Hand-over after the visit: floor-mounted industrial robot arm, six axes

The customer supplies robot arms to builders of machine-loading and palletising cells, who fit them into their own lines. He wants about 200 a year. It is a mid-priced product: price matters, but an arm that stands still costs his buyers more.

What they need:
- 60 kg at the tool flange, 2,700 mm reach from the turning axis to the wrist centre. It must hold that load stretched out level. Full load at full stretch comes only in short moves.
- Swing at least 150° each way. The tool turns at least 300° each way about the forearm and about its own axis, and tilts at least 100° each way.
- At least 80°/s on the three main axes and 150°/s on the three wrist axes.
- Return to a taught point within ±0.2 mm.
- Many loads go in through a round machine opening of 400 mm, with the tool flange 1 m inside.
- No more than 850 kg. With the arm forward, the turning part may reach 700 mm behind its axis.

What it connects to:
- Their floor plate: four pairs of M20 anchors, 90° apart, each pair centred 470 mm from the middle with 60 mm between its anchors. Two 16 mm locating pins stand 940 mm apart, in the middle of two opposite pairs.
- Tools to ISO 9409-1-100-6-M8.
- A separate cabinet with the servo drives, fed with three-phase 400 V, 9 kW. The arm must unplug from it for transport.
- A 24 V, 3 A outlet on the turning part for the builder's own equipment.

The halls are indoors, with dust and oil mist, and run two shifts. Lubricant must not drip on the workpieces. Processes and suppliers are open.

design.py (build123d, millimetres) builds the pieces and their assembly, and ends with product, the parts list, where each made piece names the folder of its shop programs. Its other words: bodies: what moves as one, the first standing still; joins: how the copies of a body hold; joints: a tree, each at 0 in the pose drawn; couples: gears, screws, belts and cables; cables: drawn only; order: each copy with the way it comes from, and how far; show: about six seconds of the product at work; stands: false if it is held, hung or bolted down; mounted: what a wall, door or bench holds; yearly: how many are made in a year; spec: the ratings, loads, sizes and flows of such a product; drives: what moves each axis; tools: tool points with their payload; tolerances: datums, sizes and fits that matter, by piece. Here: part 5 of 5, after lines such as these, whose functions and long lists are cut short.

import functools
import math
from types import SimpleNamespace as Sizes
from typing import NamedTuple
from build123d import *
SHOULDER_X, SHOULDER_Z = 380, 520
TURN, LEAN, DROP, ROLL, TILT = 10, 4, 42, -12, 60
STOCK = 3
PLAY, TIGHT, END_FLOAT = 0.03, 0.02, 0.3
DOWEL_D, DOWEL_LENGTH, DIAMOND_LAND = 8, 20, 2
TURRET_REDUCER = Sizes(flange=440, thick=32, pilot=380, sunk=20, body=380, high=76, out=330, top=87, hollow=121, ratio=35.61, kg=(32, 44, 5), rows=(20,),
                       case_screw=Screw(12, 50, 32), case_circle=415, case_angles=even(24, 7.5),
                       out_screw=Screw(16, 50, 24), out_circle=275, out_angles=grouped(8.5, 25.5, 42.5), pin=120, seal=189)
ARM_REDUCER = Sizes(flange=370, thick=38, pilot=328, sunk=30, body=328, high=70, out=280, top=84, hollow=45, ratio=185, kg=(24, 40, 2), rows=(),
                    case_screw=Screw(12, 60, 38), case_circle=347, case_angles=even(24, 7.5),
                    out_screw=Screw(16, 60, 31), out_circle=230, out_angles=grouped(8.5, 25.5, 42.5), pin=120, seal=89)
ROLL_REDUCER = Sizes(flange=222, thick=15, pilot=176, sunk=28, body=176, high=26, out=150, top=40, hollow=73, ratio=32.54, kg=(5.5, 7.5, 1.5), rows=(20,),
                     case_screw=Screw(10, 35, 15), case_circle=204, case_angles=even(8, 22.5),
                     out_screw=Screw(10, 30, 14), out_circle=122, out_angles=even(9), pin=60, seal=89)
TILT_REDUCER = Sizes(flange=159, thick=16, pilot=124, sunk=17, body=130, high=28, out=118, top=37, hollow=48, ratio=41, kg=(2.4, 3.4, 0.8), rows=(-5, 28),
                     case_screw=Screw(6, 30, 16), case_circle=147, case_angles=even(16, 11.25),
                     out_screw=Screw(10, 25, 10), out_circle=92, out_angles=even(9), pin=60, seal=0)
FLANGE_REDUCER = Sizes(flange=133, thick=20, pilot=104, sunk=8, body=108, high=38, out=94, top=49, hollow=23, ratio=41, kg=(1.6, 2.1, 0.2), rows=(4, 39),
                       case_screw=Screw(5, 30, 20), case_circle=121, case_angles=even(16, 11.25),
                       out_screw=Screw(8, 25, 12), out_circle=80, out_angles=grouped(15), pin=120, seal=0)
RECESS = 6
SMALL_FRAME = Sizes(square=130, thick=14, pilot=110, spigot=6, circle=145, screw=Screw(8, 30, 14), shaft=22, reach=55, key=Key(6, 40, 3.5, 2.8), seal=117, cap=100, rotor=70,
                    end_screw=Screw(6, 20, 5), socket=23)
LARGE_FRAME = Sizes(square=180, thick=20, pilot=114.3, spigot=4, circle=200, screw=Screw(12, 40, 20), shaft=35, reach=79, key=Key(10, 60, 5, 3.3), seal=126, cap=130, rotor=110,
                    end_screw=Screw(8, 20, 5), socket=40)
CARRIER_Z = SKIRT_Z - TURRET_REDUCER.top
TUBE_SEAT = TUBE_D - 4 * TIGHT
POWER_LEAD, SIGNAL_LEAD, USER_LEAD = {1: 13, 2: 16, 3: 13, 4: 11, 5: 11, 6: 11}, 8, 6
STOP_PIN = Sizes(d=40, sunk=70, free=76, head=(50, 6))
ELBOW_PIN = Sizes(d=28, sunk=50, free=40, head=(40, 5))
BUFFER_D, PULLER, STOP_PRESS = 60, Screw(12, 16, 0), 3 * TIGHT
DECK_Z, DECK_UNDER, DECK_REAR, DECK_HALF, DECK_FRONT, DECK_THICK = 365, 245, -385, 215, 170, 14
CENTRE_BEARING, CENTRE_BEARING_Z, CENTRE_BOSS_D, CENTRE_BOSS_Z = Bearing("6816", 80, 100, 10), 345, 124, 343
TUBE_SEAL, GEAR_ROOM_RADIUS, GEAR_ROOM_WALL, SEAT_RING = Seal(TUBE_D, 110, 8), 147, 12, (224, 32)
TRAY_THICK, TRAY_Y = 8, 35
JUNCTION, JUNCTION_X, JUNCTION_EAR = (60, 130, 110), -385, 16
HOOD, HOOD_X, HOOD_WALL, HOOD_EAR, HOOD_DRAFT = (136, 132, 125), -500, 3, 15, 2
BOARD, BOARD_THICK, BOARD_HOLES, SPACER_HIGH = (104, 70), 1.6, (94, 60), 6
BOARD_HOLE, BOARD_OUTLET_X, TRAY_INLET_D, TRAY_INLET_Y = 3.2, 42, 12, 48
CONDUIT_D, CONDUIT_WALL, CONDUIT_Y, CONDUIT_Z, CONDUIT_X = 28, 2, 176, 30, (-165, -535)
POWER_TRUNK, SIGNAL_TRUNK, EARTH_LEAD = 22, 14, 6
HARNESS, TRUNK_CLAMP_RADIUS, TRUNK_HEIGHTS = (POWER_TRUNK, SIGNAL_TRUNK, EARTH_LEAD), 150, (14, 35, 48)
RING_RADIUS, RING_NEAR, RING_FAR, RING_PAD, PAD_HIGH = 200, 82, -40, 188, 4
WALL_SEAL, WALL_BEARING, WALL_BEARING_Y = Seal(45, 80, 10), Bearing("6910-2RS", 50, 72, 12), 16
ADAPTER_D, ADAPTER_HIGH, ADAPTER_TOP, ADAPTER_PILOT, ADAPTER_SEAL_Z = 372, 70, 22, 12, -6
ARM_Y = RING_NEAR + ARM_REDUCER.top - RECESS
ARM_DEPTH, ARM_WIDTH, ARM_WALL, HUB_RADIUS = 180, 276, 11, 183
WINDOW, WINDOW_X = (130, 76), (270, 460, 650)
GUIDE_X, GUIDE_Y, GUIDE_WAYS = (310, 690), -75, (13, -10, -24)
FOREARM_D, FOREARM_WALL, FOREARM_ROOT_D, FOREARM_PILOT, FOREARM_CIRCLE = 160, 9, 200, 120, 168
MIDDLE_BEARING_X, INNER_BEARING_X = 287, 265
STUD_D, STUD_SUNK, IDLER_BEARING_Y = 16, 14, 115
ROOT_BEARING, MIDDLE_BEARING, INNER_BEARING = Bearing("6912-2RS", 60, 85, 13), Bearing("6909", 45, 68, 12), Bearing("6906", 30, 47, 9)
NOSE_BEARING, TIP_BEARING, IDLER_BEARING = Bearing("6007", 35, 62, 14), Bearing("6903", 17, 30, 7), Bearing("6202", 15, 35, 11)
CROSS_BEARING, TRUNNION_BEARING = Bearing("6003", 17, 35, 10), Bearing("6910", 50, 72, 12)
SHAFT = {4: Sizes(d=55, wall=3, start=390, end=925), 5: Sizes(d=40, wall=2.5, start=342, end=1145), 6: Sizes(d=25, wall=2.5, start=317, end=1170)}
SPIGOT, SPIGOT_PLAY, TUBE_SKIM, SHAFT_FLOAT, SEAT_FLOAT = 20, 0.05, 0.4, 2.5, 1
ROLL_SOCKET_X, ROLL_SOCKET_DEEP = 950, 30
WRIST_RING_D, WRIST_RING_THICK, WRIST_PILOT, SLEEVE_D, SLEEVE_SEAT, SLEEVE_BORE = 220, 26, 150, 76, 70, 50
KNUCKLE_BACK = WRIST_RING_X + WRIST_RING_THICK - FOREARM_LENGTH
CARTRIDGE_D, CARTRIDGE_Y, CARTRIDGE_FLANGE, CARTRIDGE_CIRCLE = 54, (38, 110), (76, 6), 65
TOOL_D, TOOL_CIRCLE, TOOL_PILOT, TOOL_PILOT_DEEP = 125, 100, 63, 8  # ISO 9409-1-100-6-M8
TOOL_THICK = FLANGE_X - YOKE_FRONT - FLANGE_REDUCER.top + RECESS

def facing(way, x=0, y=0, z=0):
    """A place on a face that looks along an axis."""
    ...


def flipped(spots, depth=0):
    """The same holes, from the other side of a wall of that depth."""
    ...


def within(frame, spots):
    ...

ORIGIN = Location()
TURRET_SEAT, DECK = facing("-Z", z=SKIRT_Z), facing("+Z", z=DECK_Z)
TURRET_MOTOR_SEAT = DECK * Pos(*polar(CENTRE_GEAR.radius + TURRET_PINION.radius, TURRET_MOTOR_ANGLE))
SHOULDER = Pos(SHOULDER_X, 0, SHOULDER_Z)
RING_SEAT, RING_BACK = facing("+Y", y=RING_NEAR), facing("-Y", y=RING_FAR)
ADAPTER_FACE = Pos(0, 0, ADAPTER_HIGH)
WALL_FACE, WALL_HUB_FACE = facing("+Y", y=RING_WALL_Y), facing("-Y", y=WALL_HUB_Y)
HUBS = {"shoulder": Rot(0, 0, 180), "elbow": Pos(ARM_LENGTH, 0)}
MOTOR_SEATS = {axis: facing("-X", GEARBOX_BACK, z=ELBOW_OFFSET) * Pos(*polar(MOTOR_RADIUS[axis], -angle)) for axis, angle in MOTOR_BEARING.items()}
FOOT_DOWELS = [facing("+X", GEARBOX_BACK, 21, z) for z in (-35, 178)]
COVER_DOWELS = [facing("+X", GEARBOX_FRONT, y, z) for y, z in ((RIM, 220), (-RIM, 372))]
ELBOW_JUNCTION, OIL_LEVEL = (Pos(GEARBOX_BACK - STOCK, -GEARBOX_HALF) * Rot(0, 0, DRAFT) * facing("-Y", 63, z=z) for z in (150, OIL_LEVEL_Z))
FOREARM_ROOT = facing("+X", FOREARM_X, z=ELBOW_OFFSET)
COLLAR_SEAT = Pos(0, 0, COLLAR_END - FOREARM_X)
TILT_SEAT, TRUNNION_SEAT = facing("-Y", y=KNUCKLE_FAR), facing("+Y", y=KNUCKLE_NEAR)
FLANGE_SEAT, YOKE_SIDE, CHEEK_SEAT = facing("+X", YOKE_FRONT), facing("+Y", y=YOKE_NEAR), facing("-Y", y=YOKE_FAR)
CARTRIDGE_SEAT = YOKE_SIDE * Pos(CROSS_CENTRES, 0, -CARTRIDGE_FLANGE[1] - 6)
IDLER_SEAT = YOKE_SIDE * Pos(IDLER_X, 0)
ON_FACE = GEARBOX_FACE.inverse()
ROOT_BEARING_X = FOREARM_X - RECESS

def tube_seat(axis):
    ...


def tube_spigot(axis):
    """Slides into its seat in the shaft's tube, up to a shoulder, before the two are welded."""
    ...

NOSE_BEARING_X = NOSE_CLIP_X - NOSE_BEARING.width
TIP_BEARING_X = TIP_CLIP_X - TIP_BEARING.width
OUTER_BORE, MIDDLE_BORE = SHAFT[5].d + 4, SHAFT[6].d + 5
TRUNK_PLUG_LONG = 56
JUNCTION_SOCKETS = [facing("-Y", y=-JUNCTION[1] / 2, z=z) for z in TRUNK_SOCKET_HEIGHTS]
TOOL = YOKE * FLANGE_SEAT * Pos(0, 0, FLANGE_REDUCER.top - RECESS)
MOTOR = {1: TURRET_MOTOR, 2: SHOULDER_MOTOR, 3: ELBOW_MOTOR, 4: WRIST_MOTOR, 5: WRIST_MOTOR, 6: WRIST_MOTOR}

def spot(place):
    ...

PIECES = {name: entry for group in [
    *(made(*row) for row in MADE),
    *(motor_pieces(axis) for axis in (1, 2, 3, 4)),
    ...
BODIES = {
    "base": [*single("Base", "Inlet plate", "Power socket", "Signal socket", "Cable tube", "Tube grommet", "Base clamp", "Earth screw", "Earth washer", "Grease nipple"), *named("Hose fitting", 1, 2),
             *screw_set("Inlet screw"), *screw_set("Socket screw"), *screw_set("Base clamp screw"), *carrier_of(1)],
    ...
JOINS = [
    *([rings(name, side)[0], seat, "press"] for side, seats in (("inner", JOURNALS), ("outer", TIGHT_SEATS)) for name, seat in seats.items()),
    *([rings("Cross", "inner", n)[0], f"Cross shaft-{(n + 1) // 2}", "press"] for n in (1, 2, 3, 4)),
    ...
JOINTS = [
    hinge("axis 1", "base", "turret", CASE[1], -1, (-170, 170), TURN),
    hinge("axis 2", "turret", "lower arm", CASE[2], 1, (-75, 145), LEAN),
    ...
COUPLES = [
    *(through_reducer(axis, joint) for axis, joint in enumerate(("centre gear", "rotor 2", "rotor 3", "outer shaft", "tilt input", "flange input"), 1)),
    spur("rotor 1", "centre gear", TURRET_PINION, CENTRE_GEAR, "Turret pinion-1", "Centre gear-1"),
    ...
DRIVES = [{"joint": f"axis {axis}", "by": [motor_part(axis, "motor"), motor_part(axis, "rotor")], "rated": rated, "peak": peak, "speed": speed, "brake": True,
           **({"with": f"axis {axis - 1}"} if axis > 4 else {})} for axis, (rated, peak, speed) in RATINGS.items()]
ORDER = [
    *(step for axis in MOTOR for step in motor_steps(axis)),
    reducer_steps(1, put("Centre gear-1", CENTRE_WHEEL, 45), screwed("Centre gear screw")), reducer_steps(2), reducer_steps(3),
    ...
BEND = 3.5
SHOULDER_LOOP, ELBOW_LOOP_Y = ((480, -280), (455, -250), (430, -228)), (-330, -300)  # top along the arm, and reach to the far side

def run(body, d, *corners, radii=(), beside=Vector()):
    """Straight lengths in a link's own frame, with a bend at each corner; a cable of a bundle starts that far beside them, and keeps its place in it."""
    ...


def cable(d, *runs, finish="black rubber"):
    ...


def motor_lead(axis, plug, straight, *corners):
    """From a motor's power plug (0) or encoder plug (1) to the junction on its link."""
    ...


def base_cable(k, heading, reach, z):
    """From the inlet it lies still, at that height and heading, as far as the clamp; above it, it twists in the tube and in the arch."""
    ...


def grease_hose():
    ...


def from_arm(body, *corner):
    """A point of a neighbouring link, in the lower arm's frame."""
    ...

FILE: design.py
def to_the_arm(k, entry, z):
    """One of the harness's three cables, from junction 1 through the shoulder's clamp, and in a loop of about 900 into the lower guide tube."""
    d, x, y, (top, far) = HARNESS[k], GUIDE_Y + GUIDE_WAYS[k], RING_FAR - ADAPTER_HIGH - TRUNK_HEIGHTS[k], SHOULDER_LOOP[k]
    clamp = SHOULDER_X - TRUNK_CLAMP_RADIUS
    deck = run("turret", d, (JUNCTION_X + entry, JUNCTION_SIDE, z), (JUNCTION_X + entry, y, z), (clamp, y, 425), (clamp, y, SHOULDER_Z + 20))
    foot, crest = (from_arm("turret", clamp, y, SHOULDER_Z + high) for high in (0, top))
    return deck, [foot, crest, (crest.X, far, crest.Z), (crest.X, far, GUIDE_X[0]), (x, far + x - crest.X, GUIDE_X[0])]


def arm_trunk(k, entry, z):
    """On up inside the arm, out through the upper guide tube, and in a loop of about 750 to the elbow's clamp and its plug."""
    d, x, y = HARNESS[k], GUIDE_Y + GUIDE_WAYS[k], RING_FAR - ADAPTER_HIGH - TRUNK_HEIGHTS[k]
    deck, loop = to_the_arm(k, entry, z)
    inside, far, behind = ARM_Y + 0.6 * ARM_DEPTH, ELBOW_LOOP_Y[k], from_arm("forearm", -(BEND + 2) * d, y, -TRUNK_CLAMP_RADIUS)
    arm = run("lower arm", d, *loop, (x, inside, GUIDE_X[0]), (x, inside, GUIDE_X[1]), (x, far, GUIDE_X[1]), (behind.X, far, behind.Z), behind, from_arm("forearm", 0, y, -TRUNK_CLAMP_RADIUS))
    plug = (ELBOW_JUNCTION * JUNCTION_SOCKETS[k] * Pos(0, 0, TRUNK_PLUG_LONG)).position
    return cable(d, deck, arm[1:-1], run("forearm", d, (-20, y, -TRUNK_CLAMP_RADIUS), (60, y, -TRUNK_CLAMP_RADIUS), (plug.X, plug.Y, -60), plug))


def earth_lead(entry, z):
    """Bonds the lower arm, which carries no motor, to the earth bar in junction 1."""
    deck, loop = to_the_arm(2, entry, z)
    x, floor = GUIDE_Y + GUIDE_WAYS[2], ARM_Y + STOCK + ARM_WALL
    arm = run("lower arm", EARTH_LEAD, *loop, (x, floor + 30, GUIDE_X[0]), (x, floor + 4, WINDOW_X[1]), (-7, floor + 4, WINDOW_X[1]))
    return cable(EARTH_LEAD, deck, arm[1:], finish="#7da52a plastic")


JUNCTION_SIDE, JUNCTION_FRONT = TRAY_Y - JUNCTION[1] / 2, JUNCTION_X + JUNCTION[0] / 2
ELBOW_JUNCTION_TOP = ELBOW_JUNCTION.position.Z + JUNCTION[1] / 2
ELBOW_JUNCTION_BACK = ELBOW_JUNCTION.position.X - JUNCTION[0] / 2 + 1


def from_above(x, y, z):
    return (x, y, z), (x, y, ELBOW_JUNCTION_TOP)


def from_behind(x, y, z):
    return (x, y, z), (ELBOW_JUNCTION_BACK, y, z)


CONDUIT_HEIGHT, TRAY_Z = DECK_Z + CONDUIT_Z, DECK_Z + TRAY_THICK
# The controller stands in a cabinet of its own; all of these end at the two inlet sockets.
# Rails:  servo bus, 560 V DC from 3 x 400 V, 9 kW: six drivers, whose two-channel stop circuit removes the torque and drops the brakes
#         brakes, 24 V 6 A, one output for each axis; encoders, 5 V 1.5 A; back-up, 4.5 V 0.2 mA from the battery board; user socket, 24 V 4 A
# Power: U, V, W, earth and the brake pair of each motor, screened. Phases of 4 mm2 for motor 2 (15 A lasting), 2.5 for motors 1 and 3 (9 and 10 A),
#         and 1.5 for the wrist (5 A); brake pairs of 0.5. Through axis 1 each motor has its own cable; the arm's trunk of 22 holds 32 mm2
# The seven cables through axis 1 are robot cables for 360 degrees of twist a metre: they get 160, or 355 if the upright length took it all
# Signal trunks: the encoder pairs, winding sensors and user lines.
# Earth: the power socket's frame earths the base, each motor's earth core the link that carries it, and a lead of 6 mm2 the lower arm.
# Motor 1:        driver 1, 25 A peak; brake 1, 0.9 A; encoder input 1: base cables, junction 1, its two leads
# Motor 2:        driver 2, 40 A peak; brake 2, 1.5 A; encoder input 2: base cables, junction 1, its two leads
# Motor 3:        driver 3, 30 A peak; brake 3, 1.0 A; encoder input 3: base cables, junction 1, arm trunks, junction 2, its two leads
# Motors 4 to 6:  drivers 4 to 6, 15 A peak; brakes 4 to 6, 0.7 A; encoder inputs 4 to 6: as motor 3
CABLES = [
    *(base_cable(k, *lie) for k, lie in enumerate(((30, 125, 16), (28, 62, 32), (12, 80, 32), (4, 110, 15), (-6, 80, 25), (-20, 62, 32), (-30, 125, 16)))), grease_hose(),
    arm_trunk(0, -8, 435), arm_trunk(1, -8, 460), earth_lead(-8, 473),
    motor_lead(1, 0, 48, (-215, 13, 405), (-300, 70, 405), (JUNCTION_FRONT, 70, 405)),
    motor_lead(1, 1, 46, (-205, 15, 445), (-300, 70, 445), (JUNCTION_FRONT, 70, 445)),
    motor_lead(2, 0, 100, (20, -165, 403), (JUNCTION_X + 15, -165, 403), (JUNCTION_X + 15, JUNCTION_SIDE, 403)),
    motor_lead(2, 1, 100, (10, -190, 403), (JUNCTION_X - 15, -190, 403), (JUNCTION_X - 15, JUNCTION_SIDE, 403)),
    motor_lead(3, 0, 60, *from_behind(190, -195, 114)),
    motor_lead(3, 1, 60, *from_behind(200, -225, 114)),
    motor_lead(4, 0, 46, *from_behind(150, -170, 192)),
    motor_lead(4, 1, 36, *from_behind(110, -205, 192)),
    motor_lead(5, 0, 62, *from_above(300, -165, 300)),
    motor_lead(5, 1, 85, *from_above(272, -188, 290)),
    motor_lead(6, 0, 80, (68, -205, 535), *from_above(300, -205, 330)),
    motor_lead(6, 1, 80, (-25, -228, 500), *from_above(272, -226, 290)),
    cable(USER_LEAD, run("turret", USER_LEAD, (JUNCTION_X, TRAY_Y + JUNCTION[1] / 2, CONDUIT_HEIGHT + 52), (JUNCTION_X, CONDUIT_Y, CONDUIT_HEIGHT + 52),
                         (CONDUIT_X[0] + 45, CONDUIT_Y, CONDUIT_HEIGHT + 52), (CONDUIT_X[0] + 45, CONDUIT_Y, CONDUIT_HEIGHT), (CONDUIT_X[1], CONDUIT_Y, CONDUIT_HEIGHT))),
    cable(USER_LEAD, run("turret", USER_LEAD, (JUNCTION_X - 16, TRAY_Y + JUNCTION[1] / 2, 400), (JUNCTION_X - 16, 135, 400), (JUNCTION_X - 16, 135, 332),
                         *((HOOD_X + BOARD_OUTLET_X, TRAY_Y + y, z) for y, z in ((TRAY_INLET_Y, 332), (TRAY_INLET_Y, 425), (0, 425), (0, TRAY_Z + SPACER_HIGH + BOARD_THICK))))),
]


def fit(face, d, depth, size="H7", position=None):
    """A pilot or its seat, by a point on its axis that far under a face."""
    return {"at": spot(face * Pos(0, 0, -depth)), "d": d, "size": size, **({"position": position} if position else {})}


def level(face, radius, place):
    return {"at": spot(face * Pos(radius, 0)), "place": place}


def pin_holes(spots):
    return [fit(hole, DOWEL_D, DOWEL_LENGTH / 4, position=0.05) for hole in spots]


def ring_fits(centre, bearing, adapter, *features):
    """The reducer's seat is the datum. The input's bearing is bored in the same set-up, and the adapter's seat from a zero that is probed in the bearing's bore."""
    return held(centre * RING_SEAT, 180, ARM_REDUCER.pilot, fit(centre * RING_SEAT, ARM_REDUCER.pilot, RECESS / 2), fit(centre * RING_BACK, ARM_REDUCER.pilot, RECESS / 2, position=adapter),
                fit(centre * WALL_HUB_FACE, WALL_BEARING.sliding_seat, RECESS, "JS6", bearing), fit(centre * WALL_FACE, WALL_SEAL.outside, RECESS, "H8"), *features)


def motor_pilots(*seats):
    """They set the centres of the spur gears."""
    return [fit(seat, SMALL_FRAME.pilot, RECESS / 2, position=0.08) for seat in seats]


def held(face, radius, d, *features, depth=2):
    """Datums: a face, by a point that far out on it, and the round seat of that diameter in it, or the pilot on it."""
    return {"general": "ISO 2768-mK", "datums": [spot(face * Pos(radius, 0)), spot(face * Pos(d / 2, 0, -depth))], "features": list(features)}


def shaft_piece(axis, joint, way, shoulder, d):
    """A shaft's end: from its face against the tube, which looks that way, to the shoulder of its bearing."""
    face = facing(way, z=joint)
    return held(face, SHAFT[axis].d / 2 - 1.2, tube_spigot(axis), fit(face, tube_spigot(axis), -SPIGOT / 2, "h7"), level(Pos(0, 0, shoulder), d / 2 + 1, 0.05), depth=-SPIGOT / 2)


def shaft_tube_fits(axis):
    radius, ends = SHAFT[axis].d / 2 - 1.2, (facing("-Z"), facing("+Z", z=SHAFT[axis].end - SHAFT[axis].start))
    return held(ends[0], radius, tube_seat(axis), *(fit(end, tube_seat(axis), SPIGOT / 2, "H8") for end in ends), level(ends[1], radius, 0.1), depth=SPIGOT / 2)


def stop_pin_fits(pin):
    head, d = facing("-Z", z=pin.free), pin.d + STOP_PRESS
    return held(head, d / 2 + 2, d, fit(ORIGIN, d, pin.sunk / 2, "h7"), depth=-pin.free)


def tool_flange_fits():
    """The bands of ISO 9409-1: the pilot and the pin's hole H7, the outside h8, after plating."""
    face = Pos(0, 0, TOOL_THICK)
    return held(facing("-Z", z=RECESS), 15, FLANGE_REDUCER.out, fit(face, TOOL_PILOT, TOOL_PILOT_DEEP / 2), fit(face, TOOL_D, TOOL_THICK / 2, "h8"),
                *pin_holes([face * Pos(TOOL_CIRCLE / 2, 0)]), depth=-2)


HUB_FACES = [hub * facing("-Z") for hub in HUBS.values()]
KNUCKLE_FACE, COVER_ROOT = facing("-X", KNUCKLE_BACK), ON_FACE * FOREARM_ROOT
TOLERANCES = {
    "Base": held(facing("+Z", z=CARRIER_Z + RECESS), 170, TURRET_REDUCER.out, fit(facing("+Z", z=CARRIER_Z), TUBE_SEAT, 15, position=0.1)),
    "Turret": ring_fits(SHOULDER, 0.06, 0.08, fit(TURRET_SEAT, TURRET_REDUCER.pilot, RECESS, position=0.1), level(TURRET_SEAT, 195, 0.1), fit(TURRET_MOTOR_SEAT, SMALL_FRAME.pilot, RECESS / 2, position=0.1),
                        fit(DECK, TUBE_SEAL.outside, 4, "H8", 0.1), fit(DECK, CENTRE_BEARING.outside, DECK_Z - CENTRE_BEARING_Z - 5, position=0.07)),
    "Lower arm": held(HUB_FACES[0], 155, ARM_REDUCER.out, fit(HUB_FACES[0], ARM_REDUCER.out, RECESS / 2), fit(HUB_FACES[1], ARM_REDUCER.out, RECESS / 2, position=0.2), level(HUB_FACES[1], 155, 0.1)),
    "Elbow ring": ring_fits(ORIGIN, 0.04, 0.05, *pin_holes(FOOT_DOWELS)),
    "Gearbox housing": held(COVER_DOWELS[0], 8, DOWEL_D, *pin_holes(flipped(FOOT_DOWELS) + COVER_DOWELS), *motor_pilots(*MOTOR_SEATS.values())),
    "Motor adapter": held(facing("-Z"), 180, ARM_REDUCER.pilot - PLAY, *(fit(ORIGIN, ARM_REDUCER.pilot - PLAY, land, "js7") for land in (2, ADAPTER_PILOT - 2)),
                          fit(ADAPTER_FACE, LARGE_FRAME.pilot, RECESS / 2, position=0.04), level(ADAPTER_FACE, 90, 0.05), depth=-2),
    "Gearbox cover": held(COVER_ROOT, 70, FOREARM_PILOT, fit(COVER_ROOT, FOREARM_PILOT, RECESS / 2), *pin_holes(flipped(within(ON_FACE, COVER_DOWELS)))),
    "Forearm": held(facing("-Z"), 70, FOREARM_PILOT - PLAY, fit(ORIGIN, FOREARM_PILOT - PLAY, RECESS / 2, "h7"), fit(ORIGIN, ROOT_BEARING.sliding_seat, 0, "JS6", 0.07),
                    fit(COLLAR_SEAT, ROLL_REDUCER.pilot, RECESS, position=0.1), level(COLLAR_SEAT, 92, 0.15), depth=-2),
    **{f"{name} shaft tube": shaft_tube_fits(axis) for name, axis in (("Outer", 4), ("Middle", 5), ("Inner", 6))},
    "Roll gear": shaft_piece(4, SHAFT[4].start, "+Z", ROOT_BEARING_X, ROOT_BEARING.bore),
    "Middle gear": shaft_piece(5, SHAFT[5].start, "+Z", MIDDLE_BEARING_X, MIDDLE_BEARING.bore),
    "Inner gear": shaft_piece(6, SHAFT[6].start, "+Z", INNER_BEARING_X, INNER_BEARING.bore),
    "Outer shaft end": shaft_piece(4, SHAFT[4].end, "-Z", ROLL_SOCKET_X + ROLL_SOCKET_DEEP - SHAFT_FLOAT, OUTER_BORE + 2),
    "Middle shaft end": shaft_piece(5, SHAFT[5].end, "-Z", NOSE_BEARING_X, NOSE_BEARING.bore),
    "Inner shaft end": shaft_piece(6, SHAFT[6].end, "-Z", TIP_BEARING_X, TIP_BEARING.bore - 1),
    "Knuckle": held(TILT_SEAT, 66, TILT_REDUCER.pilot, fit(TILT_SEAT, TILT_REDUCER.pilot, RECESS), fit(TRUNNION_SEAT, CARTRIDGE_D, 10, position=0.03),
                    fit(KNUCKLE_FACE, WRIST_PILOT, RECESS / 2, position=0.06), level(KNUCKLE_FACE, 85, 0.1)),
    "Yoke": held(YOKE_SIDE, 40, TRUNNION_BEARING.sliding_seat, fit(YOKE_SIDE, TRUNNION_BEARING.sliding_seat, RECESS, "JS6"), fit(IDLER_SEAT, STUD_D, RECESS, position=0.05),
                 fit(CARTRIDGE_SEAT, CARTRIDGE_D, 10, position=0.05), fit(FLANGE_SEAT, FLANGE_REDUCER.pilot, RECESS, position=0.06), level(FLANGE_SEAT, 70, 0.1)),
    "Stop pin": stop_pin_fits(STOP_PIN), "Elbow stop pin": stop_pin_fits(ELBOW_PIN), "Tool flange": tool_flange_fits(),
    "together": [["Yoke", "Cheek"], ["Elbow ring", "Stop block"]],
}

product = {
    "name": "Six-axis industrial robot arm, 60 kg payload",
    "yearly": 200,
    "pieces": PIECES,
    "bodies": BODIES,
    "joins": JOINS,
    "joints": JOINTS,
    "couples": COUPLES,
    "drives": DRIVES,
    "tools": [{"on": "Tool flange-1", "at": spot(TOOL * Pos(0, 0, TOOL_THICK)), "payload_kg": 60}],
    "cables": CABLES,
    "order": ORDER,
    "tolerances": TOLERANCES,
    "show": [{"move": {"axis 2": 30, "axis 3": -25, "axis 4": -ROLL, "axis 5": -130}, "seconds": 1.4},
             {"move": {"axis 2": -15, "axis 3": -45, "axis 5": -155}, "seconds": 1},
             {"move": {"axis 1": -175, "axis 2": 25, "axis 3": -20, "axis 5": -130, "axis 6": 180}, "seconds": 2},
             {"move": {"axis 1": -90, "axis 2": -20, "axis 3": -70, "axis 4": 170, "axis 5": -20, "axis 6": -180}, "seconds": 1.6},
             {"move": {f"axis {axis}": 0 for axis in MOTOR}, "seconds": 1.4}],
    "stands": False,
    "mounted": ["Base-1"],
    "spec": {"grams": 655000, "volts": 400, "watts": 9000, "mates": [["Tool flange-1", f"PCD {TOOL_CIRCLE}"]]},
}
